Protein laboratories separate samples in upright gel slabs, side by side, and need a cell that runs one or two slabs at a time. The product is a dual vertical slab gel electrophoresis cell: an upper buffer, a lower buffer, and a gel between glass plates joining them. The basic set carries hardware for one gel; a second is an extra. Users load samples from above, under buffer, with long pipette tips. They take the cell apart by hand and wash it in mild detergent, never solvent or steam.

It must work with our cooling core and safety lid. The core carries the anode. It stands on the tank floor on the centre line, 26 mm thick, 170 mm high and 240 mm long. A riser 20 mm wide fills the last 10 mm at each end; its 15 mm hose neck leaves through the middle of the tank's end, below the rim. The lid's cathode socket takes a 4 mm plug, on the centre line, 75 mm right of the middle and 240 mm above the bench.

We are a small laboratory-ware firm with machining, sheet work, printing and assembly. Regular suppliers mould, extrude, cast, press, turn, plate and cut glass, plastics, rubber and metals.

| Item | Target or limit |
|---|---|
| Volume | 1,500 sets a year |
| Plates | plain, 180 wide x 160 high x 3 mm |
| Gel | 140 mm wide, 0.75 to 1.5 mm thick |
| Upper buffer | 400 ml or more, electrode covered, terminal dry |
| Lower buffer | 3 litres or more, with core and two gels |
| Leakage, upper to lower | under 50 ml in 5 hours |
| Hand controls | no tools, 0.5 N m at most |
| Outside, without lid | 300 x 160 x 290 mm |
| Dry basic set | 3 kg at most |
| Supply | 1,000 V, 0.5 A, 50 W; buffer 4 to 45 °C |
| Safety | IEC 61010-1, with core and lid |
| Factory cost | 140 euros; tooling 90,000 euros |

**Design reasoning**

**What the brief fixes**

All the current must pass through the gel, so three seals matter: the gel's two sides, its top edge, and the slot of an unused station. At 1,000 V no structural metal may stand in the buffer. The lasting loads are the squeeze on the glass and the push of the top seal.

**Getting buffer to a plain plate**

1. *The gel hangs under an upper trough.* A trough beside the gel would need a notch in one plate, and these plates are plain. So the floor has a 140 x 4 mm slot above each gel, with a slotted gasket below it. The pipette tip uses the same slot.

2. *The whole sandwich stands in one tank.* A 0.5 litre foot bath would be smaller, but 50 W heats it by 50 x 3,600 / (0.5 x 4,180) = 86 K an hour without cooling. With 3.6 litres the figure is 12 K, and buffer wets both glass faces.

**Squeezing the gel's sides**

3. *A C-shaped clamp on each side, with six M6 nylon thumbscrews.* At 0.3 N m and a torque factor of 0.15, each screw gives 0.3 / (0.15 x 0.006) = 330 N. Spring clips need no turning, but their force changes with spacer thickness.

4. *A PVC pressure bar between screws and glass.* A bare screw end, 4.8 mm across inside its chamfer, would press at 330 / 18 = 18 MPa. The bar spreads this over about 28 x 13 mm, or 0.9 MPa on average. Two headed pins keep it in the clamp.

5. *The clamp is 30% glass-filled PBT, with jaws and back 6 mm thick.* The 16 mm groove takes the 7.5 mm stack and 4 mm bar, with 4.5 mm to open. Over one screw pitch the back sees 330 x 8 / (28 x 6² / 6) = 16 MPa in bending, plus 2 in tension. I allow 32 MPa for a lasting load.

**Closing the top seal by a set amount**

6. *Two cams lift the sandwich.* An M6 screw would need over two turns for the same lift, and nothing would tell the user when to stop. Half a turn of the cam raises the clamp 2.25 mm: 0.55 mm closes the gap and 1.7 mm squeezes the gasket. The clamp then rests on a flat and must climb about 0.2 mm to open.

7. *The gasket is soft silicone, 20 Shore A, 6.5 mm thick at its sealing band.* I estimate that play and floor flex take back 0.4 to 0.75 mm, leaving 15 to 20% squeeze at about 85 N a cam. With friction of 0.25, turning takes about 85 x 1.25 + 85 x 0.25 x 9.7 = 310 N mm.

8. *Clamps are as long as the plates are high, 160 mm.* Stood on a bench before tightening, all ends come flush, which sets the squeeze.

9. *Lands in the trough's legs guide each clamp with 0.3 mm of play.* Over 32 mm of guide that allows 0.5 degrees, or 1.3 mm at the foot.

**Sizing trough and tank around the core**

10. *Width.* A tightened sandwich reaches 60 mm from the centre line. Two span 120 mm, or 123 mm fully tipped, so the tank is 127 mm wide inside. The legs straddle the core with 28 mm between them, which centres the trough.

11. *Length.* The inside is 242 mm for the 240 mm core. Brackets under the flanges centre the trough to 1 mm each way, and the flanges are cut out at the risers.

12. *Height.* From the bench: 6 mm floor, 14 mm of open buffer, 160 mm plates, 5 mm of squeezed gasket, and 56 mm to the flanges make 241 mm.

13. *The trough floor is 4.5 mm thick; the side walls are 3 mm at their foot.* This makes it 1.5³ = 3.4 times as stiff as a 3 mm floor. Gussets carry the gasket's push into the long walls and a central spine.

**Keeping the terminal dry**

14. *The cathode is 0.25 mm platinum wire along the spine, 29 mm above the floor's underside.* A 500 ml fill reaches 35 mm. The plug stands on a post that rises to 50 mm, so its brass stays dry. The lid carries the socket, so lifting the lid breaks the circuit.

**Where the tooling money goes**

15. *The tank is cemented from 6 mm cast acrylic.* A mould about 240 mm deep would take much of the tooling budget. Routed sheet needs none, only square edges for cement.

16. *The trough gets the main mould.* Its ribs, legs and post would be many cemented pieces. It is polycarbonate, with half a degree to one degree of draft on most walls and side slides for the ribbed ends. The guide lands have no draft and need polishing in the direction of draw. Cam holes are reamed and the post tapped afterwards.

17. *Clamps are sawn from an extruded profile, then milled.* The section is constant, so a die serves instead of a mould.

18. *Small shapes are moulded:* acetal cams, PVC bars, silicone gasket and stopper. Plates are cut and ground float glass. Spacers are die-cut from 1.5 mm PVC sheet; other gel thicknesses use other sheet.

**Bought**

- 12 nylon thumbscrews, M6 x 16
- 4 mm gold-plated brass plug with M3 stud
- M3 plain washer and wave washer, stainless steel
- platinum wire, 0.25 mm

**Putting it together**

1. Cement the end walls on the floor, then the long walls over the edges. Cure and water-test.
2. Lay the plain washer on the post, lay the wire and tie it round its peg. Add the wave washer and screw in the plug.
3. Press in the gasket, and the stopper in the empty station.
4. Put the bars in the clamps and head their pins with a hot tool.
5. Stack glass, spacers and glass; slide on the clamps. Stand the stack on the bench and tighten the screws.
6. Offer the sandwich up between the legs, push in both cams and turn them together, noses up.
7. Lower the trough over the core.

**Check against the brief**

| Target | Verdict |
|---|---|
| 1,500 a year | To be tested: the processes suit it, but capacity is unconfirmed |
| Plates 180 x 160 x 3 mm | Met at both stations |
| Gel 140 mm wide, 0.75 to 1.5 mm | Met: the bar's pins let the groove close to 6 mm, and the thinnest stack is 6.75 mm |
| Upper buffer 400 ml | Met: 500 ml covers the wire's run along the spine and stays 15 mm below the post's top |
| Lower buffer 3 litres | Met: about 3.6 litres up to the trough's floor, which is 5.5 less 1.1 for the core and 0.8 for two sandwiches, legs and gaskets |
| Leakage | To be tested |
| Hand controls 0.5 N m | Screws met at 0.3 N m; cams estimated at 0.3 to 0.4 N m, to be tested |
| Outside 300 x 160 x 290 mm | Met: 255 x 139 x 258 mm, over the plug and with the trough's play |
| Dry set 3 kg | Met: 2.5 kg with one gel's hardware |
| Core and lid | Core met on the sizes given. Lid to be tested: its socket must follow the trough's 1 mm of play each way, or that play must shrink |
| Supply, temperature, IEC 61010-1 | To be tested with core and lid |
| Cost | Neither the 140 euros nor the 90,000 for tooling is costed, and both need suppliers' quotes before release; the sheet tank, sawn clamps and bought hardware serve them |

**Trade-offs and open points**

- The cam channel thins the clamp's back to 3 mm beside each end screw. If the remaining 14 mm of full back carried that screw alone, it would see 330 x 8 / (14 x 6) + 330 / (14 x 6) = 35 MPa, over my 32. The next screws' length shares the load, but how much isn't worked out, so this stays open. A 7 mm back would bring the sum down to 28 MPa, with the trough's legs 1 mm further out at each end to make room. The changed clamp then needs a creep test.
- The squeeze depends on the user setting the ends flush, and on the gasket's hardness.
- Without the core the trough can slide sideways on the tank. The cell cannot run then anyway, as the anode is missing.
- Alcohol, solvents and autoclaving would damage the acrylic and polycarbonate. Mild detergent suits both, if it isn't alkaline.

design.py (build123d, millimetres) builds the pieces and their assembly, and ends with product, the parts list, where each made piece names the folder of its shop programs. Its other words: bodies: what moves as one, the first standing still; joins: how the copies of a body hold; joints: a tree, each at 0 in the pose drawn; after: joints that move first; holds_by: the pair that keeps a setting, or hand, or load; loose: taken away before the rest moves; stops: copies that meet at the end of a range; followers: pushed along until they touch; order: each copy with the way it comes from, and how far; show: about six seconds of the product at work; set: formed after fitting; comes_out: pulls right out; part_of: the larger machine; in_place: wound, tied or threaded where it sits; yearly: how many are made in a year; spec: the ratings, loads, sizes and flows of such a product; tolerances: datums, sizes and fits that matter, by piece.

FILE: design.py
from math import radians, sin, tan

from build123d import *


# Tank, cemented from cast sheet
TANK_L, TANK_W, TANK_H, SHEET = 254, 139, 241, 6
INNER_X, INNER_Y = TANK_L / 2 - SHEET, TANK_W / 2 - SHEET
NOTCH_W, NOTCH_DEPTH = 16, 16  # for the hose necks of the cooling core

# Trough; heights count from the underside of its floor
DRAFT = 0.5
SLOPE = tan(radians(DRAFT))
WALL, RIB, BRACKET_T = 3, 2.4, 2
FLOOR = 4.5  # stiff against the gaskets' push
END_X, SIDE_Y, RIM_Z = 100, 48.5, 56
FLANGE_W, CUTOUT_X, CUTOUT_W = 105, 107, 27
KEYHOLE_X, KEYHOLE_Y, KEYHOLE_D, KEYHOLE_W = 115, 39, 9.5, 6
GRID_X, GRID_PITCH, GRID_Z = 106, 15.5, (RIB / 2, 20.5, 40)
RING_D, STAR_ANGLE = 16.5, 50
LEG_H, LEG_X, LEG_Y, CHEEK_X, SKIRT_H, CHEEK_R = 39, 96.5, 14, 89, 8, 4
STATION_Y = 2 * GRID_PITCH  # middle of a clamp, and its cam
CAM_Z, CAM_HOLE, CAM_BOSS = -19, 10, 16
GUIDE_W, GUIDE_PLAY, GUIDE_RELIEF, REAM_STOCK = 3, 0.3, 0.8, 0.3
GUSSETS, GUSSET_PITCH = 8, 21
SIDE_GUSSET, END_GUSSET, SPINE_GUSSET = (16, 37), (24.5, 31), (15, 20)  # reach, height
RUNG_Y, RUNG_H = 23, 3  # low ribs that carry the spine's gussets on to the slots
BRACKET_X, BRACKET_H = 120, 13  # the brackets under the flanges centre the trough between the end walls
SPINE_Z, SPINE_STEP_X, SPINE_HEAD_Z, SPINE_TAIL_Z = 29, 66.5, (36, 22), (42, 33)
POST_X, POST_D, POST_Z = 75, 9, 50
POST_CORE_D, POST_CORE_Z = 5.5, 36  # cored from below
ANCHOR_X, ANCHOR_D = -GUSSET_PITCH * (GUSSETS - 1) / 2, 4.5
PEG_D, PEG_H, WIRE_GROOVE_W, WIRE_GROOVE_H = 2, 2.5, 1, 0.5
PAD_D, PAD_H = 9, 0.5
SLOT_L, SLOT_W = 140, 4
GROOVE_L, GROOVE_W, GROOVE_H, GROOVE_PITCH = 172, 2, 2, 11

GLASS_W, GLASS_H, GLASS_T = 180, 160, 3
SIDE_ARRIS, SEAL_ARRIS = 1, 0.2  # the side arris clears the fillet in the clamp's groove
SPACER_W, SPACER_T = 20, 1.5
STACK = 2 * GLASS_T + SPACER_T
CLAMP_L = GLASS_H  # stood on a bench, clamps and glass come flush, which sets the gasket's squeeze
CLAMP_BACK, JAW_L, REAR_JAW, FRONT_JAW, THROAT = 6, 12.5, 6, 6, 16
CLAMP_W = REAR_JAW + THROAT + FRONT_JAW
CLAMP_END_R, CLAMP_EDGE_R, TIP_R = 2, 1.5, 1
SEAT_R, ROOT_R = 1, 1.5  # in the corners of the groove
CHANNEL_W, CHANNEL_DEPTH = 10, 3
SCREWS, SCREW_PITCH, SCREW_X = 6, 28, -5
BAR_L, BAR_W, BAR_T, BAR_PLAY = 158, 16, 4, 0.3
BAR_LEAD_L, BAR_LEAD_H = 2.5, 1.5  # the glass lifts the bar by this ramp
PIN_D, PIN_L, PIN_HOLE, PIN_PITCH = 4.5, 9, 5, 4 * SCREW_PITCH
HEAD_D, HEAD_H, HEAD_BORE, HEAD_DEPTH = 6, 1.2, 6.5, 3  # the heads catch when the groove has closed to 6
THREAD_D, THREAD_PITCH, SHANK_L = 6, 1, 16  # M6, about 330 N at 0.3 N m
KNOB_D, KNOB_H, KNOB_TAPER, KNURLS, KNURL_DEPTH = 12.5, 9.5, 0.3, 20, 0.15

# Cam and seals
HANDLE_L, HANDLE_W, HANDLE_T, HANDLE_WALL, NOSE_R = 29, 12.5, 9, 2, 6
RIDGE_W, RIDGE_L, RIDGE_H = 2, 12, 1
JOURNAL_D, JOURNAL_L = CAM_HOLE - 0.1, GRID_X - LEG_X
NUB_D, NUB_L, NUB_FLAT, NUB_TAPER, THROW, CAM_CORE_D = 7, 3.2, 0.25, 1.5, 1.25, 3.6
GASKET_L, GASKET_W, GASKET_BASE = 191, 27.5, 4
SLOT_SHIFT = 0.25  # the gasket's slot lies toward the rear plate, as thin spacers bring the front one closer
BAND_L, BAND_W, BAND_TAPER, GASKET_T = 152, 10, 20, 6.5  # the crest that seals; 20 Shore A, about 85 N on each cam
SQUEEZE = 1.7  # the cams' play takes 0.2 of it and the floor's give 0.2 to 0.55, which leaves 15 to 20%
GASKET_RIB_H, GASKET_GRIP = 1.3, 0.3
STOPPER_LIP, STOPPER_T, STOPPER_GRIP, STOPPER_TAB = 1.5, 2, 0.5, (14, 3, 20)

# Terminal and electrode
PLUG_D, PLUG_L, PLUG_HEX, PLUG_HEX_H = 4, 19, 6, 3  # 4 mm banana plug
LEAF_Z, LEAF_L, LEAF_BOW = 12, 12, 0.2
STUD_D, STUD_L, STUD_DRILL, TAP_DEPTH, DRILL_DEPTH = 3, 8, 2.5, 8, 10  # M3
WIRE_D, WIRE_R, EYE_R, TIE_H = 0.25, 1, 1.9, 0.75
WASHER_BORE, WASHER_D, WASHER_T = 3.2, 7, 0.5  # ISO 7089 and DIN 137, M3

# Places in the product, with the front station loaded
TROUGH_Y = 13
TROUGH_Z = TANK_H - RIM_Z
SEAT_Y = -STATION_Y + CLAMP_W / 2 - REAR_JAW  # where the glass lies on the rear jaws, from the trough's middle
SLOT_Y = STACK / 2 - SEAT_Y
GEL_Z = SQUEEZE - GASKET_T - GLASS_H / 2  # middle of the sandwich, from the trough's floor
LEDGE_Z = CAM_Z + THROW + NUB_D / 2 - NUB_FLAT - GEL_Z  # the face of the cam channel that hangs on the nub
SCREW_Z = [(k - (SCREWS - 1) / 2) * SCREW_PITCH for k in range(SCREWS)]

UP = (Align.CENTER, Align.CENTER, Align.MIN)
DOWN = (Align.CENTER, Align.CENTER, Align.MAX)


def make_floor():
    with BuildPart() as p:
        Box(TANK_L, 2 * INNER_Y, SHEET, align=UP)
    return p.part


def make_long_wall():
    with BuildPart() as p:
        Box(TANK_L, TANK_H, SHEET, align=(Align.CENTER, Align.MIN, Align.MIN))
    return p.part


def make_end_wall():
    with BuildPart() as p:
        with BuildSketch():
            Rectangle(2 * INNER_Y, TANK_H - SHEET, align=(Align.CENTER, Align.MIN))
            with Locations((0, TANK_H - SHEET)):
                SlotOverall(2 * NOTCH_DEPTH, NOTCH_W, rotation=90, mode=Mode.SUBTRACT)
        extrude(amount=SHEET)
    return p.part


def trapezium(half, z0, z1, lean):
    """Corners of a drafted outline from z0 to z1 that is 2 x half wide at z = 0 and leans out upward (1) or downward (-1)."""
    low, high = half + lean * z0 * SLOPE, half + lean * z1 * SLOPE
    return (-low, z0), (low, z0), (high, z1), (-high, z1)


def end_outline(top):
    """The trough seen from its end: the basin on two legs."""
    with BuildSketch() as s:
        Polygon(*trapezium(SIDE_Y, -LEG_H, top, 1), align=None)
        Polygon(*trapezium(LEG_Y, -LEG_H, 0, -1), align=None, mode=Mode.SUBTRACT)
    return s.sketch


def end_grid(ring):
    """The ribs on an end of the trough, from z = 0 outward: a grid on the wall and a star round each cam hole."""
    depth = GRID_X - END_X
    with BuildPart() as p:
        extrude(end_outline(RIM_Z + WALL / 2), depth, dir=(0, 0, 1), taper=DRAFT)
        with BuildSketch(Plane.XY.offset(depth)):
            add(offset(end_outline(RIM_Z + 2 * WALL), -RIB, kind=Kind.INTERSECTION, mode=Mode.PRIVATE))
            with Locations(*[(0, z) for z in GRID_Z]):
                Rectangle(FLANGE_W, RIB, mode=Mode.SUBTRACT)
            with GridLocations(GRID_PITCH, 0, 5, 1):
                Rectangle(RIB, 2 * RIM_Z, align=(Align.CENTER, Align.MIN), mode=Mode.SUBTRACT)
            with Locations((-STATION_Y, CAM_Z), (STATION_Y, CAM_Z)):
                Circle(CAM_BOSS / 2, mode=Mode.SUBTRACT)
                for angle, length in ((0, LEG_H), (90, LEG_H), (STAR_ANGLE, 1.25 * LEG_H), (-STAR_ANGLE, 1.25 * LEG_H)):
                    Rectangle(length, RIB, rotation=angle, mode=Mode.SUBTRACT)
            if ring:
                with Locations((STATION_Y, GRID_Z[-1])):
                    Circle(RING_D / 2, mode=Mode.SUBTRACT)
                    Circle(RING_D / 2 - RIB)
        extrude(amount=-depth, taper=DRAFT, mode=Mode.SUBTRACT)
    return p.part


def gusset(reach, height, thick=RIB):
    """A drafted triangular rib that stands on z = 0, with its back in a wall at x = 0."""
    with BuildPart() as p:
        with BuildSketch():
            Rectangle(reach, thick, align=(Align.MIN, Align.CENTER))
        with BuildSketch(Plane.XY.offset(height)):
            Rectangle(0.5, thick - 2 * height * SLOPE, align=(Align.MIN, Align.CENTER))
        loft()
    return p.part


def spine():
    """The wall along the middle of the basin, from end to end: it stiffens the floor and carries the electrode."""
    with BuildPart() as p:
        with BuildSketch(Plane.XZ):
            Polygon((1 - END_X, FLOOR), (END_X - 1, FLOOR), (END_X - 1, SPINE_TAIL_Z[1]), (POST_X, SPINE_TAIL_Z[0]),
                    (POST_X - POST_D / 2 + 0.5, POST_Z - 1), (SPINE_STEP_X, SPINE_Z), (ANCHOR_X, SPINE_Z),
                    (ANCHOR_X, SPINE_HEAD_Z[1]), (1 - END_X, SPINE_HEAD_Z[0]), align=None)
        extrude(amount=WALL, both=True)
        with BuildSketch(Plane.YZ):
            Polygon(*trapezium(WALL / 2, 0, POST_Z, -1), align=None)
        extrude(amount=END_X, both=True, mode=Mode.INTERSECT)
    return p.part


def flange():
    """The rim with both end flanges."""
    with BuildPart() as p:
        with BuildSketch(Plane.XY.offset(RIM_Z)) as plan:
            Rectangle(TANK_L, FLANGE_W)
            with GridLocations(TANK_L, 0, 2, 1):
                Rectangle(TANK_L - 2 * CUTOUT_X, CUTOUT_W, mode=Mode.SUBTRACT)
            with Locations((-KEYHOLE_X, -KEYHOLE_Y), (-KEYHOLE_X, KEYHOLE_Y)):
                Circle(KEYHOLE_D / 2, mode=Mode.SUBTRACT)
                Rectangle(TANK_L, KEYHOLE_W, align=(Align.MAX, Align.CENTER), mode=Mode.SUBTRACT)
            fillet(plan.vertices(), 2)
        extrude(amount=WALL)
        fillet(p.edges().group_by(Axis.Z)[-1], 1)
    return p.part


def basin():
    """The room for the upper buffer."""
    with BuildPart() as p:
        with BuildSketch(Plane.XY.offset(FLOOR)):
            RectangleRounded(2 * LEG_X, 2 * (SIDE_Y - WALL), 2)
        extrude(amount=RIM_Z, taper=-2 * DRAFT)
        fillet(p.edges().group_by(Axis.Z)[0], 1)
    return p.part


def cam_holes(d):
    with BuildPart() as p:
        with BuildSketch(Plane.YZ):
            with Locations((-STATION_Y, CAM_Z), (STATION_Y, CAM_Z)):
                Circle(d / 2)
        extrude(amount=GRID_X, both=True)
    return p.part


def trough_blank():
    """The trough as moulded."""
    with BuildPart() as p:
        extrude(Plane.YZ * end_outline(RIM_Z + WALL / 2), END_X, both=True)
        add(flange())
        add(basin(), mode=Mode.SUBTRACT)
        # two channels that guide the clamps, opened at the sides down to skirts and cheeks
        with BuildSketch():
            with GridLocations(0, 2 * STATION_Y, 1, 2):
                Rectangle(2 * LEG_X, CLAMP_W + GUIDE_RELIEF)
        extrude(amount=-LEG_H, taper=-DRAFT, mode=Mode.SUBTRACT)
        with BuildSketch(Plane.XZ) as window:
            Polygon(*trapezium(CHEEK_X, -LEG_H, -SKIRT_H, -1), align=None)
            fillet(window.vertices().group_by(Axis.Y)[-1], CHEEK_R)
        extrude(amount=FLANGE_W, both=True, mode=Mode.SUBTRACT)
        # plumb lands on the cheeks hold the clamps upright against the gasket, which pushes inboard of the cams
        with BuildSketch():
            with GridLocations(GLASS_W + GUIDE_W, 2 * STATION_Y, 2, 2), GridLocations(0, CLAMP_W + GUIDE_PLAY + 1, 1, 2):
                Rectangle(GUIDE_W, 1)
        extrude(amount=-LEG_H)
        # ends: ribs, brackets under the flange, gussets inside
        for side in (1, -1):
            add(Plane((side * END_X, 0, 0), x_dir=(0, side, 0), z_dir=(side, 0, 0)) * end_grid(ring=side > 0))
            for y in (-SIDE_Y + 0.8, -STATION_Y, STATION_Y, SIDE_Y - 0.8):
                root = Plane((side * END_X, y, RIM_Z + 0.5), x_dir=(0, 0, -1), z_dir=(side, 0, 0))
                add(root * gusset(BRACKET_H, BRACKET_X - END_X, BRACKET_T))
            with Locations(*[(side * (END_X - WALL / 2), k * GRID_PITCH, FLOOR) for k in (-2, -1, 1, 2)]):
                add(gusset(*END_GUSSET), rotation=(0, 0, 90 + side * 90))
        # gussets that carry the gasket's push into the long walls and the spine
        add(spine())
        for side in (1, -1):
            with Locations((0, side * (SIDE_Y - WALL / 2), FLOOR)), GridLocations(GUSSET_PITCH, 0, GUSSETS, 1):
                add(gusset(*SIDE_GUSSET), rotation=(0, 0, -side * 90))
            with Locations((0, 0, FLOOR)), GridLocations(GUSSET_PITCH, 0, GUSSETS, 1):
                add(gusset(*SPINE_GUSSET), rotation=(0, 0, side * 90))
        with Locations((0, 0, FLOOR)), GridLocations(GUSSET_PITCH, 0, GUSSETS, 1):
            Box(BRACKET_T, 2 * RUNG_Y, RUNG_H, align=UP)
        Cylinder(PAD_D / 2, PAD_H, align=DOWN)  # round pad under the middle of the floor
        # post for the plug; anchor, groove and peg for the electrode
        for x, d, top in ((POST_X, POST_D, POST_Z), (ANCHOR_X, ANCHOR_D, SPINE_Z)):
            with Locations((x, 0, FLOOR)):
                Cone(d / 2 + (top - FLOOR) * SLOPE, d / 2, top - FLOOR, align=UP)
        with BuildSketch(Plane.XY.offset(SPINE_Z)):
            SlotOverall(2 * SPINE_STEP_X, WIRE_GROOVE_W)
        extrude(amount=-WIRE_GROOVE_H, mode=Mode.SUBTRACT)
        with Locations((ANCHOR_X, 0, SPINE_Z)):
            Cylinder(PEG_D / 2, PEG_H, align=UP)
        with Locations((POST_X, 0, 0)):
            Cone(POST_CORE_D / 2, POST_CORE_D / 2 - POST_CORE_Z * SLOPE, POST_CORE_Z, align=UP, mode=Mode.SUBTRACT)
        with Locations((POST_X, 0, POST_Z)):
            Hole(STUD_DRILL / 2, DRILL_DEPTH)
        # slots to the gels, grooves for the gaskets' ribs, cam holes
        with BuildSketch():
            with GridLocations(0, 2 * SLOT_Y, 1, 2):
                SlotOverall(SLOT_L, SLOT_W)
        extrude(amount=FLOOR, mode=Mode.SUBTRACT)
        with BuildSketch():
            with GridLocations(0, 2 * SLOT_Y, 1, 2), GridLocations(0, GROOVE_PITCH, 1, 2):
                SlotOverall(GROOVE_L, GROOVE_W)
        extrude(amount=GROOVE_H, mode=Mode.SUBTRACT)
        add(cam_holes(CAM_HOLE - REAM_STOCK), mode=Mode.SUBTRACT)
    return p.part


def make_trough():
    with BuildPart() as p:
        add(trough_blank())
        with Locations((POST_X, 0, POST_Z)):
            Hole(STUD_D / 2, TAP_DEPTH)
        add(cam_holes(CAM_HOLE), mode=Mode.SUBTRACT)
    return p.part


def make_gasket():
    """The origin is the middle of the trough's slot, on the face that lies against the trough."""
    with BuildPart() as p:
        with BuildSketch():
            with Locations((0, SLOT_Y - STATION_Y)):
                RectangleRounded(GASKET_L, GASKET_W, 1)
        extrude(amount=-GASKET_BASE)
        with BuildSketch(Plane.XY.offset(-GASKET_T)):  # the band keys over the plates' outer edges, which holds its slot open
            SlotOverall(BAND_L, BAND_W)
        extrude(amount=GASKET_T - GASKET_BASE, taper=-BAND_TAPER)
        with BuildSketch(), Locations((0, SLOT_SHIFT)):
            SlotOverall(SLOT_L, SLOT_W)
        extrude(amount=-GASKET_T, mode=Mode.SUBTRACT)
        with BuildSketch():  # ribs that grip in the trough's grooves
            with GridLocations(0, GROOVE_PITCH, 1, 2):
                SlotOverall(GROOVE_L + 2 * GASKET_GRIP, GROOVE_W + 2 * GASKET_GRIP)
        extrude(amount=GASKET_RIB_H)
        chamfer(p.edges().group_by(Axis.Z)[-1], 0.4)
    return p.part


def make_slot_stopper():
    # Shuts the slot of the empty station; its rib is squeezed 20% in it
    with BuildPart() as p:
        with BuildSketch():
            SlotOverall(SLOT_L + 2 * STOPPER_LIP, SLOT_W + 2 * STOPPER_LIP)
        extrude(amount=STOPPER_T)
        with BuildSketch():
            SlotOverall(SLOT_L + 2 * STOPPER_GRIP, SLOT_W + 2 * STOPPER_GRIP)
        extrude(amount=-FLOOR)
        chamfer(p.edges().group_by(Axis.Z)[0], 0.8)
        with Locations((3 * GUSSET_PITCH, 0)):  # a tab between the last two gussets, to peel it out by
            Box(*STOPPER_TAB, align=UP)
    return p.part


def make_glass_plate():
    with BuildPart() as p:
        Box(GLASS_W, GLASS_H, GLASS_T, align=UP)
        chamfer(p.edges().filter_by(Axis.Y), SIDE_ARRIS)
        chamfer(p.edges().filter_by(Axis.X), SEAL_ARRIS)
    return p.part


def make_spacer():
    with BuildPart() as p:
        Box(SPACER_W, GLASS_H, SPACER_T, align=UP)
    return p.part


def clamp_section():
    """The clamp's profile. The glass lies on y = 0 with its edge at x = 0."""
    with BuildSketch() as s:
        with Locations((CLAMP_BACK, REAR_JAW)):
            Rectangle(CLAMP_BACK + JAW_L, CLAMP_W, align=Align.MAX)
        Rectangle(JAW_L, THROAT, align=Align.MAX, mode=Mode.SUBTRACT)
        fillet(s.vertices().group_by(Axis.X)[-1], CLAMP_EDGE_R)
        fillet(s.vertices().group_by(Axis.X)[0], TIP_R)
        fillet(s.vertices().sort_by_distance((0, 0))[0], SEAT_R)
        fillet(s.vertices().sort_by_distance((0, -THROAT))[0], ROOT_R)
    return s.sketch


def make_clamp():
    with BuildPart() as p:
        with BuildSketch(Plane.YZ.offset(-JAW_L)), Locations((REAR_JAW - CLAMP_W / 2, 0)):
            RectangleRounded(CLAMP_W, CLAMP_L, CLAMP_END_R)
        extrude(amount=JAW_L + CLAMP_BACK)
        fillet(p.edges().group_by(Axis.X)[-1], CLAMP_EDGE_R)
        extrude(clamp_section(), CLAMP_L, both=True, mode=Mode.INTERSECT)
        # cam channels: the upper one for the trough, the lower one for a casting stand
        with Locations((CLAMP_BACK, 0, LEDGE_Z - CHANNEL_W / 2), (CLAMP_BACK, 0, CHANNEL_W / 2 - LEDGE_Z)):
            Box(2 * CHANNEL_DEPTH, 2 * CLAMP_W, CHANNEL_W, mode=Mode.SUBTRACT)
        front = Plane.XZ.offset(THROAT + FRONT_JAW)
        with Locations(front), Locations(*[(SCREW_X, z) for z in SCREW_Z]):
            Hole(THREAD_D / 2, FRONT_JAW)
        with Locations(front), Locations((SCREW_X, -PIN_PITCH / 2), (SCREW_X, PIN_PITCH / 2)):
            CounterBoreHole(PIN_HOLE / 2, HEAD_BORE / 2, HEAD_DEPTH, FRONT_JAW)
    return p.part


def bar_blank(pin_l):
    """Lies on the glass at z = 0; its two pins slide in the clamp's front jaw."""
    with BuildPart() as p:
        with BuildSketch():
            with Locations((-BAR_PLAY - BAR_W / 2, 0)):
                RectangleRounded(BAR_W, BAR_L, 2)
        extrude(amount=BAR_T)
        fillet(p.edges().group_by(Axis.Z)[-1], ROOT_R)
        with BuildSketch(Plane.XZ), Locations((-BAR_PLAY - BAR_W, 0)):
            Polygon((0, 0), (BAR_LEAD_L, 0), (0, BAR_LEAD_H), align=None)
        extrude(amount=BAR_L, both=True, mode=Mode.SUBTRACT)
        with Locations((SCREW_X, 0, BAR_T)), GridLocations(0, PIN_PITCH, 1, 2):
            Cone(PIN_D / 2, PIN_D / 2 - pin_l * SLOPE, pin_l, align=UP)
    return p.part


def make_pressure_bar():
    """The pins are headed with a hot tool once the bar is in its clamp, which makes it captive."""
    with BuildPart() as p:
        add(bar_blank(PIN_L))
        with Locations((SCREW_X, 0, BAR_T + PIN_L)), GridLocations(0, PIN_PITCH, 1, 2):
            Cylinder(HEAD_D / 2, HEAD_H, align=UP)
        fillet(p.edges().group_by(Axis.Z)[-1], HEAD_H / 2)
    return p.part


def make_thumbscrew():
    """The knob stands on z = 0, the shank points down."""
    with BuildPart() as p:
        for z, radius in ((0, KNOB_D / 2), (KNOB_H, KNOB_D / 2 - KNOB_TAPER)):
            with BuildSketch(Plane.XY.offset(z)):
                Polygon(*[Vector(radius - KNURL_DEPTH * (k % 2), 0).rotate(Axis.Z, 180 * k / KNURLS)
                          for k in range(2 * KNURLS)], align=None)
        loft()
        with BuildSketch(Plane.XZ) as crown:
            Polygon((0, 0), (KNOB_D / 2 + KNOB_TAPER, 0), (KNOB_D / 2, KNOB_H), (0, KNOB_H), align=None)
            fillet(crown.vertices().group_by(Axis.Y)[-1].sort_by(Axis.X)[-1], 2.5)
        revolve(axis=Axis.Z, mode=Mode.INTERSECT)
        Cylinder(THREAD_D / 2, SHANK_L, align=DOWN)
        chamfer(p.edges().group_by(Axis.Z)[0], 0.6)
    return p.part


def make_cam():
    """The handle stands on z = 0 and lies along y; its nose and ridge point where the nub is thrown, toward +y.

    Nose up, the clamp rests on the nub's flat, whose corners it must climb to open. The nub is thicker
    at its tip by more than the journal can cock, so the load draws the cam in as it turns.
    """
    with BuildPart() as p:
        with BuildSketch() as plan:
            Rectangle(HANDLE_W, HANDLE_L)
            fillet(plan.vertices().group_by(Axis.Y)[-1], NOSE_R)
            fillet(plan.vertices().group_by(Axis.Y)[0], 2)
        extrude(amount=HANDLE_T, taper=2 * DRAFT)
        fillet(p.edges().group_by(Axis.Z)[-1], 1)
        with BuildSketch(Plane.XY.offset(HANDLE_T)), Locations((0, RIDGE_L / 2)):
            SlotOverall(RIDGE_L, RIDGE_W, rotation=90)
        extrude(amount=RIDGE_H, taper=10)
        with BuildSketch():  # cored from the side toward the leg
            SlotOverall(HANDLE_L - 2 * HANDLE_WALL, HANDLE_W - 2 * HANDLE_WALL, rotation=90)
            Circle(CAM_HOLE / 2, mode=Mode.SUBTRACT)
        extrude(amount=HANDLE_T - HANDLE_WALL, taper=2 * DRAFT, mode=Mode.SUBTRACT)
        Cone(JOURNAL_D / 2 - JOURNAL_L * SLOPE, JOURNAL_D / 2, JOURNAL_L, align=DOWN)
        with BuildSketch(Plane.XY.offset(-JOURNAL_L - NUB_L)), Locations((0, THROW)):
            Circle(NUB_D / 2)
            with Locations((0, NUB_D / 2)):
                Rectangle(NUB_D, 2 * NUB_FLAT, mode=Mode.SUBTRACT)
        extrude(amount=NUB_L, taper=NUB_TAPER)
        chamfer(p.edges().group_by(Axis.Z)[0], 0.2)
        with Locations((0, THROW / 2, HANDLE_T - HANDLE_WALL)):  # cored from the nub's end
            Cone(CAM_CORE_D / 2, CAM_CORE_D / 2 - 0.2, HANDLE_T - HANDLE_WALL + JOURNAL_L + NUB_L,
                 align=DOWN, mode=Mode.SUBTRACT)
    return p.part


def make_banana_plug():
    """Hexagon on z = 0, stud below it; four bowed leaves grip the socket."""
    tip, r, low, high = PLUG_HEX_H + PLUG_L, PLUG_D / 2, LEAF_Z - LEAF_L / 2, LEAF_Z + LEAF_L / 2
    with BuildPart() as p:
        with BuildSketch(Plane.XZ):
            with BuildLine():
                Polyline((0, tip), (0, -STUD_L), (STUD_D / 2, -STUD_L), (STUD_D / 2, 0), (r, 0), (r, low), (r - LEAF_BOW, low))
                ThreePointArc((r - LEAF_BOW, low), (r + LEAF_BOW, LEAF_Z), (r - LEAF_BOW, high))
                Polyline((r - LEAF_BOW, high), (r, high), (r, tip - r))
                RadiusArc((r, tip - r), (0, tip), -r)
            make_face()
        revolve(axis=Axis.Z)
        with Locations((0, 0, LEAF_Z)), PolarLocations(r, 4, 45):
            Box(1, 0.4, LEAF_L - 1, mode=Mode.SUBTRACT)
        with BuildSketch():
            RegularPolygon(PLUG_HEX / 2, 6, major_radius=False)
        extrude(amount=PLUG_HEX_H)
    return p.part


def make_washer():
    with BuildPart() as p:
        Cylinder(WASHER_D / 2, WASHER_T, align=UP)
        Hole(WASHER_BORE / 2)
    return p.part


def make_upper_electrode():
    """From an eye round the plug's stud, down the spine's step, along its groove and round the peg; in the trough's frame."""
    top, run, tie = POST_Z + WASHER_T + WIRE_D / 2, SPINE_Z - WIRE_GROOVE_H + WIRE_D / 2, SPINE_Z + TIE_H / 2
    neck = Vector(POST_X - 2 * EYE_R * sin(radians(60)), 0, top)
    eye = [Vector(POST_X, 0, top) + Vector(EYE_R, 0).rotate(Axis.Z, angle) for angle in (-150, 0, 150)]
    with BuildPart() as p:
        with BuildLine():
            bow = ThreePointArc(*eye)
            TangentArc(eye[-1], neck, tangent=bow % 1)
            FilletPolyline(neck, (POST_X - POST_D / 2 - 0.7, 0, top), (SPINE_STEP_X - 0.5, 0, run), (3 - SPINE_STEP_X, 0, run),
                           (-SPINE_STEP_X, 0, tie), (ANCHOR_X + (PEG_D + WIRE_D) / 2, 0, tie), radius=WIRE_R)
        with BuildSketch(Plane(bow @ 0, z_dir=bow % 0)):
            Circle(WIRE_D / 2)
        sweep()
        with BuildSketch(Plane.XY.offset(SPINE_Z)), Locations((ANCHOR_X, 0)):
            Circle(PEG_D / 2 + WIRE_D)
            Circle(PEG_D / 2, mode=Mode.SUBTRACT)
        extrude(amount=TIE_H)
    return p.part


TROUGH = Pos(0, TROUGH_Y, TROUGH_Z)
SEAT = TROUGH * Pos(0, SEAT_Y, GEL_Z)
FACING = Rot(90, 0, 0)  # a piece's z points to the front
CLAMPS = [SEAT * Rot(0, turn, 0) * Pos(GLASS_W / 2, 0, 0) for turn in (180, 0)]
KNOBS = [SEAT * Pos(side * (GLASS_W / 2 + SCREW_X), -STACK - BAR_T - SHANK_L, z) * FACING for side in (-1, 1) for z in SCREW_Z]
CAMS = [TROUGH * Pos(side * GRID_X, -STATION_Y, CAM_Z) * FACING * Rot(0, side * 90, 0) for side in (-1, 1)]
POST = TROUGH * Pos(POST_X, 0, POST_Z)

if __name__ == "__main__":
    long_wall, end_wall, glass, spacer = make_long_wall(), make_end_wall(), make_glass_plate(), make_spacer()
    clamp, bar, thumbscrew, cam, washer = make_clamp(), make_pressure_bar(), make_thumbscrew(), make_cam(), make_washer()
    assembly = Compound(children=[
        Pos(0, 0, 0) * make_floor(),  # Floor-1
        *[Pos(x, 0, SHEET) * FACING * Rot(0, 90, 0) * end_wall for x in (-TANK_L / 2, INNER_X)],  # End wall
        *[Pos(0, y, 0) * FACING * long_wall for y in (-INNER_Y, TANK_W / 2)],  # Long wall
        TROUGH * make_trough(),  # Trough-1
        TROUGH * make_upper_electrode(),  # Upper electrode-1
        POST * washer,  # Washer-1
        POST * Pos(0, 0, WASHER_T + WIRE_D) * washer,  # Wave washer-1
        POST * Pos(0, 0, 2 * WASHER_T + WIRE_D) * make_banana_plug(),  # Banana plug-1
        TROUGH * Pos(0, -SLOT_Y, 0) * make_gasket(),  # Gasket-1
        TROUGH * Pos(0, SLOT_Y, FLOOR) * make_slot_stopper(),  # Slot stopper-1
        *[SEAT * Pos(0, y, 0) * FACING * glass for y in (0, GLASS_T - STACK)],  # Glass plate
        *[place * Pos(-SPACER_W / 2, -GLASS_T, 0) * FACING * spacer for place in CLAMPS],  # Spacer
        *[place * clamp for place in CLAMPS],  # Clamp
        *[place * Pos(0, -STACK, 0) * FACING * bar for place in CLAMPS],  # Pressure bar
        *[place * thumbscrew for place in KNOBS],  # Thumbscrew
        *[place * cam for place in CAMS],  # Cam
    ])


def at(place, x=0, y=0, z=0):
    return list((place * Pos(x, y, z)).position)


LIFT = 235  # until the clamps clear the tank's rim
CAM_OUT = JOURNAL_L + NUB_L + 1
BAR_TRAVEL = THROAT - STACK - BAR_T
UNSCREW = 360 * (BAR_TRAVEL + FRONT_JAW) / THREAD_PITCH
SLACK = 720  # two turns free the stack

SIDES = {1: "left", 2: "right"}
OUTWARD = {1: [-1, 0, 0], 2: [1, 0, 0]}
SCREWS_OF = {n: range((n - 1) * SCREWS + 1, n * SCREWS + 1) for n in SIDES}
ALL_SCREWS = range(1, 2 * SCREWS + 1)
SLACKENED = {f"screw {k}": SLACK for k in ALL_SCREWS}
# The cams turn all round, and the gasket's push on the clamp is what presses them
CAM_JOINT = {"type": "turn-slide", "on": "trough", "range": {"turn": [-180, 180], "slide": [0, CAM_OUT]}, "comes_out": True}
# Plates and spacers are held only by the screws' squeeze; slackened, they come out any way
OUT_OF_CLAMPS = {"type": "slide", "on": "sandwich", "axis": [0, 0, -1], "range": [0, GLASS_H], "comes_out": True,
                 "after": {"lift": LIFT, **SLACKENED}}

KNOB_GRIP = {"grip": "Thumbscrew-3", "at": at(KNOBS[2], KNOB_D / 2, 0, KNOB_H / 2), "hold": "Clamp-1", "source": "worked",
             "by": [["Thumbscrew-3", "Clamp-1"], ["Thumbscrew-3", "Pressure bar-1"]]}
CAM_GRIP = {"grip": "Cam-1", "at": at(CAMS[0], z=HANDLE_T / 2), "hold": "Trough-1", "source": "worked",
            "by": [["Glass plate-1", "Gasket-1"], ["Glass plate-2", "Gasket-1"], ["Cam-1", "Clamp-1"], ["Cam-1", "Trough-1"]]}
FLANGE_GRIP = {"grip": "Trough-1", "at": at(TROUGH, KEYHOLE_X, -KEYHOLE_Y, RIM_Z + WALL / 2), "hold": "Long wall-1",
               "source": "worked", "by": ["weight"]}

product = {
    "name": "Dual vertical slab gel electrophoresis cell",
    "yearly": 1500,
    "part_of": "electrophoresis cell with cooling core, safety lid and power supply",
    "pieces": {
        "Floor": {"folder": "floor", "material": "acrylic", "finish": "clear"},
        "End wall": {"folder": "end_wall", "material": "acrylic", "finish": "#0a9a14 clear plastic"},
        "Long wall": {"folder": "long_wall", "material": "acrylic", "finish": "clear"},
        "Trough": {"folder": "trough", "material": "PC", "finish": "#6c6e68 clear plastic"},
        "Upper electrode": {"bought": "platinum wire 0.25 mm, annealed", "material": "platinum", "finish": "silver"},
        "Banana plug": {"bought": "4 mm banana plug with M3 stud, gold plated, 15 A", "material": "brass", "finish": "gold", "grams": 3,
                        "threads": [{"male": True, "d": STUD_D, "pitch": 0.5, "from": [0, 0, 0], "to": [0, 0, -STUD_L]}]},
        "Washer": {"bought": "ISO7089 M3", "material": "stainless steel 304", "finish": "stainless steel"},
        "Wave washer": {"bought": "DIN137 M3", "material": "stainless spring steel 301", "finish": "stainless steel"},
        "Gasket": {"folder": "gasket", "material": "silicone", "finish": "#b4b5a6 rubber"},
        "Slot stopper": {"folder": "slot_stopper", "material": "silicone", "finish": "clear"},
        "Glass plate": {"folder": "glass_plate", "material": "soda-lime glass", "finish": "clear"},
        "Spacer": {"folder": "spacer", "material": "PVC", "finish": "clear"},
        "Clamp": {"folder": "clamp", "material": "PBT-GF30", "finish": "#d9d5bd plastic",
                  "threads": [{"male": False, "d": THREAD_D, "pitch": THREAD_PITCH,
                               "from": [SCREW_X, -THROAT - FRONT_JAW, z], "to": [SCREW_X, -THROAT, z]} for z in SCREW_Z]},
        "Pressure bar": {"folder": "pressure_bar", "material": "PVC", "finish": "#d9d5bd plastic", "set": True},
        "Thumbscrew": {"bought": "knurled nylon thumb screw M6 x 16", "material": "PA6", "finish": "#dcd6a4 plastic", "grams": 1.7,
                       "threads": [{"male": True, "d": THREAD_D, "pitch": THREAD_PITCH, "from": [0, 0, 0], "to": [0, 0, -SHANK_L]}]},
        "Cam": {"folder": "cam", "material": "acetal (POM)", "finish": "#cfcfbd plastic"},
    },
    "tolerances": {  # the clamp's width slides between the trough's lands
        "Clamp": {"datums": [[SCREW_X, REAR_JAW, 0]], "features": [{"at": [SCREW_X, -THROAT - FRONT_JAW, 0], "place": 0.05}]},
    },
    "bodies": {
        "tank": ["Floor-1"],
        "trough": ["Trough-1", "Washer-1", "Upper electrode-1", "Wave washer-1", "Banana plug-1", "Gasket-1", "Slot stopper-1"],
        "sandwich": ["Clamp-1", "Clamp-2", "Glass plate-1"],  # one body only while the screws are tight
        "front plate": ["Glass plate-2"],
        **{f"{side} spacer": [f"Spacer-{n}"] for n, side in SIDES.items()},
        **{f"{side} cam": [f"Cam-{n}"] for n, side in SIDES.items()},
        **{f"{side} bar": [f"Pressure bar-{n}"] for n, side in SIDES.items()},
        **{f"screw {k}": [f"Thumbscrew-{k}"] for k in ALL_SCREWS},
    },
    "joins": [  # glue is solvent cement
        *[[f"{wall}-{n}", "Floor-1", "glue"] for wall in ("End wall", "Long wall") for n in SIDES],
        *[[f"Long wall-{m}", f"End wall-{n}", "glue"] for m in SIDES for n in SIDES],
        ["Upper electrode-1", "Trough-1", "tie"],
        ["Gasket-1", "Trough-1", "press"],
        ["Slot stopper-1", "Trough-1", "press"],
    ],
    "joints": [
        {"name": "lift", "type": "slide", "on": "tank", "moves": "trough", "at": at(TROUGH), "axis": [0, 0, 1],
         "range": [0, LIFT], "loose": True},
        {"name": "right cam", "moves": "right cam", **CAM_JOINT, "at": at(CAMS[1]), "axis": OUTWARD[2],
         "after": {"lift": LIFT}, "holds_by": ["Cam-2", "Clamp-2"]},
        {"name": "left cam", "moves": "left cam", **CAM_JOINT, "at": at(CAMS[0]), "axis": OUTWARD[1],
         "after": {"lift": LIFT, "right cam.turn": 180, "right cam.slide": CAM_OUT}, "holds_by": ["Cam-1", "Clamp-1"]},
        {"name": "drop", "type": "slide", "on": "trough", "moves": "sandwich", "at": at(SEAT), "axis": [0, 0, 1],
         "range": [-LEG_H, NUB_FLAT], "comes_out": True},
        *[{"name": f"screw {k}", "type": "screw", "on": "sandwich", "moves": f"screw {k}", "at": at(KNOBS[k - 1]), "axis": [0, -1, 0],
           "pitch": THREAD_PITCH, "range": [0, UNSCREW], "comes_out": True, "after": {"lift": LIFT}} for k in ALL_SCREWS],
        *[{"name": f"{side} bar", "type": "slide", "on": "sandwich", "moves": f"{side} bar", "at": at(CLAMPS[n - 1], SCREW_X, -STACK),
           "axis": [0, -1, 0], "range": [0, BAR_TRAVEL], "after": {f"screw {k}": 360 * BAR_TRAVEL / THREAD_PITCH for k in SCREWS_OF[n]}}
          for n, side in SIDES.items()],
        {"name": "front plate", "moves": "front plate", **OUT_OF_CLAMPS, "at": at(SEAT, y=GLASS_T / 2 - STACK),
         "holds_by": ["Pressure bar-1", "Glass plate-2"]},
        *[{"name": f"{side} spacer", "moves": f"{side} spacer", **OUT_OF_CLAMPS, "at": at(CLAMPS[n - 1], -SPACER_W / 2, -STACK / 2),
           "holds_by": [f"Spacer-{n}", "Glass plate-2"]} for n, side in SIDES.items()],
    ],
    "stops": [
        {"joint": "lift", "at": 0, "between": ["Trough-1", "End wall-1"]},
        *[{"joint": f"{side} cam.slide", "at": 0, "between": [f"Cam-{n}", "Trough-1"]} for n, side in SIDES.items()],
        *[{"joint": f"screw {k}", "at": 0, "between": [f"Thumbscrew-{k}", f"Pressure bar-{n}"]} for n in SIDES for k in SCREWS_OF[n]],
        *[{"joint": f"{side} bar", "at": 0, "between": [f"Pressure bar-{n}", "Glass plate-2"]} for n, side in SIDES.items()],
        *[{"joint": f"{side} bar", "at": BAR_TRAVEL, "between": [f"Pressure bar-{n}", f"Clamp-{n}"]} for n, side in SIDES.items()],
    ],
    "followers": [{"joint": "drop", "between": ["Clamp-1", "Cam-1"], "toward": -1}],
    "order": [
        {"put": ["Floor-1"]},
        {"put": ["End wall-1", "End wall-2"], "from": [0, 0, 1], "travel": 20},
        {"put": ["Long wall-1"], "from": [0, -1, 0], "travel": 20},
        {"put": ["Long wall-2"], "from": [0, 1, 0], "travel": 20},
        *[{"group": f"{side} clamp", "steps": [
            {"put": [f"Clamp-{n}"]},
            {"put": [f"Pressure bar-{n}"], "path": [[0, 7.5, 0], [-20 * OUTWARD[n][0], 0, 0]]},
        ]} for n, side in SIDES.items()],
        {"group": "sandwich", "steps": [
            {"put": ["Glass plate-1"]},
            {"put": ["Spacer-1", "Spacer-2"], "from": [0, -1, 0], "travel": 10},
            {"put": ["Glass plate-2"], "from": [0, -1, 0], "travel": 10},
            *[{"put": [f"@{side} clamp"], "from": OUTWARD[n], "travel": 25} for n, side in SIDES.items()],
            {"put": [f"Thumbscrew-{k}" for k in ALL_SCREWS], "from": [0, -1, 0], "travel": 20},
        ]},
        {"group": "trough", "steps": [
            {"put": ["Trough-1"]},
            {"put": ["Washer-1", "Slot stopper-1"], "from": [0, 0, 1], "travel": 65},
            {"put": ["Upper electrode-1"], "in_place": "tied"},
            {"put": ["Wave washer-1"], "from": [0, 0, 1], "travel": 20},
            {"put": ["Banana plug-1"], "from": [0, 0, 1], "travel": 20},
            {"put": ["Gasket-1"], "from": [0, 0, -1], "travel": 45},
            {"put": ["@sandwich"], "from": [0, 0, -1], "travel": 45},
            *[{"put": [f"Cam-{n}"], "from": OUTWARD[n], "travel": 40} for n in SIDES],
        ]},
        {"put": ["@trough"], "from": [0, 0, 1], "travel": LIFT},
    ],
    "show": [
        {"move": {"lift": LIFT}, "seconds": 1.4},
        {"move": {"left cam.turn": 180, "right cam.turn": 180}, "seconds": 1},
        {"move": {"screw 3": 360, "screw 9": 360}, "seconds": 0.6},
        {"move": {"screw 3": 0, "screw 9": 0}, "seconds": 0.6},
        {"move": {"left cam.turn": 0, "right cam.turn": 0}, "seconds": 1},
        {"move": {"lift": 0}, "seconds": 1.4},
    ],
    "spec": {
        "size": [TANK_L, TANK_W, 258], "grams": 2500,
        # The limits with core and lid fitted; without the core there is no anode, and no current can flow
        "volts": 1000, "watts": 50,
        "mates": [["Banana plug-1", "4 mm plug"]],
        "wetted": ["Floor-1", "End wall-1", "Long wall-1", "Trough-1", "Gasket-1", "Slot stopper-1", "Glass plate-1", "Spacer-1",
                   "Clamp-1", "Pressure bar-1", "Thumbscrew-1", "Cam-1", "Upper electrode-1"],
        "meets": ["water"], "range_c": [4, 45],  # aqueous buffers and mild detergent
        # In a run the gel fills the gap between the plates, and only the current passes
        "flows": [{"of": "water", "in": at(TROUGH, 0, -SLOT_Y, 2 * FLOOR), "out": at(SEAT, 0, -STACK / 2, -GLASS_H / 2 - 5),
                   "bore": SPACER_T}],
        "loads": [{"joint": "screw 1", "newton_metres": 0.3}, {"joint": "left cam.turn", "newton_metres": 0.5},
                  {"on": "Trough-1", "newtons": 5, "way": [0, 0, -1]}, {"on": "Long wall-1", "newtons": 35, "way": [0, -1, 0]}],  # buffers
        "acts": [
            # On the bench the clamps are slid onto the stacked plates
            {"act": "slide the plate into the clamps", "joint": "front plate", "from": GLASS_H, "to": 0, "grip": "Glass plate-2",
             "at": at(SEAT, 0, GLASS_T / 2 - STACK, -GLASS_H / 2), "hold": "Clamp-1", "by": ["weight"],
             "curve": [[GLASS_H, 2.1], [0, 2.1]], "source": "worked"},
            {"act": "tighten a thumbscrew", "joint": "screw 3", "from": SLACK, "to": 0, **KNOB_GRIP,
             "curve": [[SLACK, 5], [90, 5], [45, 75], [0, 250]]},
            {"act": "offer the sandwich up", "joint": "drop", "from": -LEG_H, "to": -2 * THROW, "grip": "Clamp-1",
             "at": at(CLAMPS[0], CLAMP_BACK, REAR_JAW - CLAMP_W / 2), "hold": "Trough-1", "by": ["weight"],
             "curve": [[-LEG_H, 6], [-2 * THROW, 6]], "source": "worked"},
            {"act": "push a cam in", "joint": "left cam.slide", "from": CAM_OUT, "to": 0, **CAM_GRIP, "by": [["Cam-1", "Trough-1"]],
             "curve": [[CAM_OUT, 0.01], [0, 0.01]]},
            {"act": "turn a cam to seal", "joint": "left cam.turn", "from": 180, "to": 0, **CAM_GRIP,
             "curve": [[180, 5], [120, 10], [90, 125], [60, 250], [30, 325], [18, 320], [8, 200], [0, 125]]},
            {"act": "lower the trough into the tank", "joint": "lift", "from": LIFT, "to": 0, **FLANGE_GRIP,
             "curve": [[LIFT, -9.8], [0, -9.8]]},
            # The hand holds the lid that carries the socket, not the plug
            {"act": "push the lid's socket onto the plug", "mate": "4 mm socket", "from": 0, "to": PLUG_L, "grip": "Banana plug-1",
             "at": at(TROUGH, POST_X, 0, POST_Z + PLUG_L), "hold": "Trough-1", "by": ["the bought plug's leaves"],
             "curve": [[0, 0], [4, 1], [10, 10], [12, 7], [PLUG_L, 7]], "source": "worked"},
            {"act": "lift", "joint": "lift", "from": 0, "to": LIFT, **FLANGE_GRIP, "curve": [[0, 9.8], [LIFT, 9.8]]},
            {"act": "turn a cam to release", "joint": "left cam.turn", "from": 0, "to": 180, **CAM_GRIP,
             "curve": [[0, 355], [18, 245], [60, 110], [90, 45], [120, 5], [180, 5]]},
            {"act": "slacken a thumbscrew", "joint": "screw 3", "from": 0, "to": SLACK, **KNOB_GRIP,
             "curve": [[0, 190], [45, 55], [90, 5], [SLACK, 5]]},
        ],
    },
}
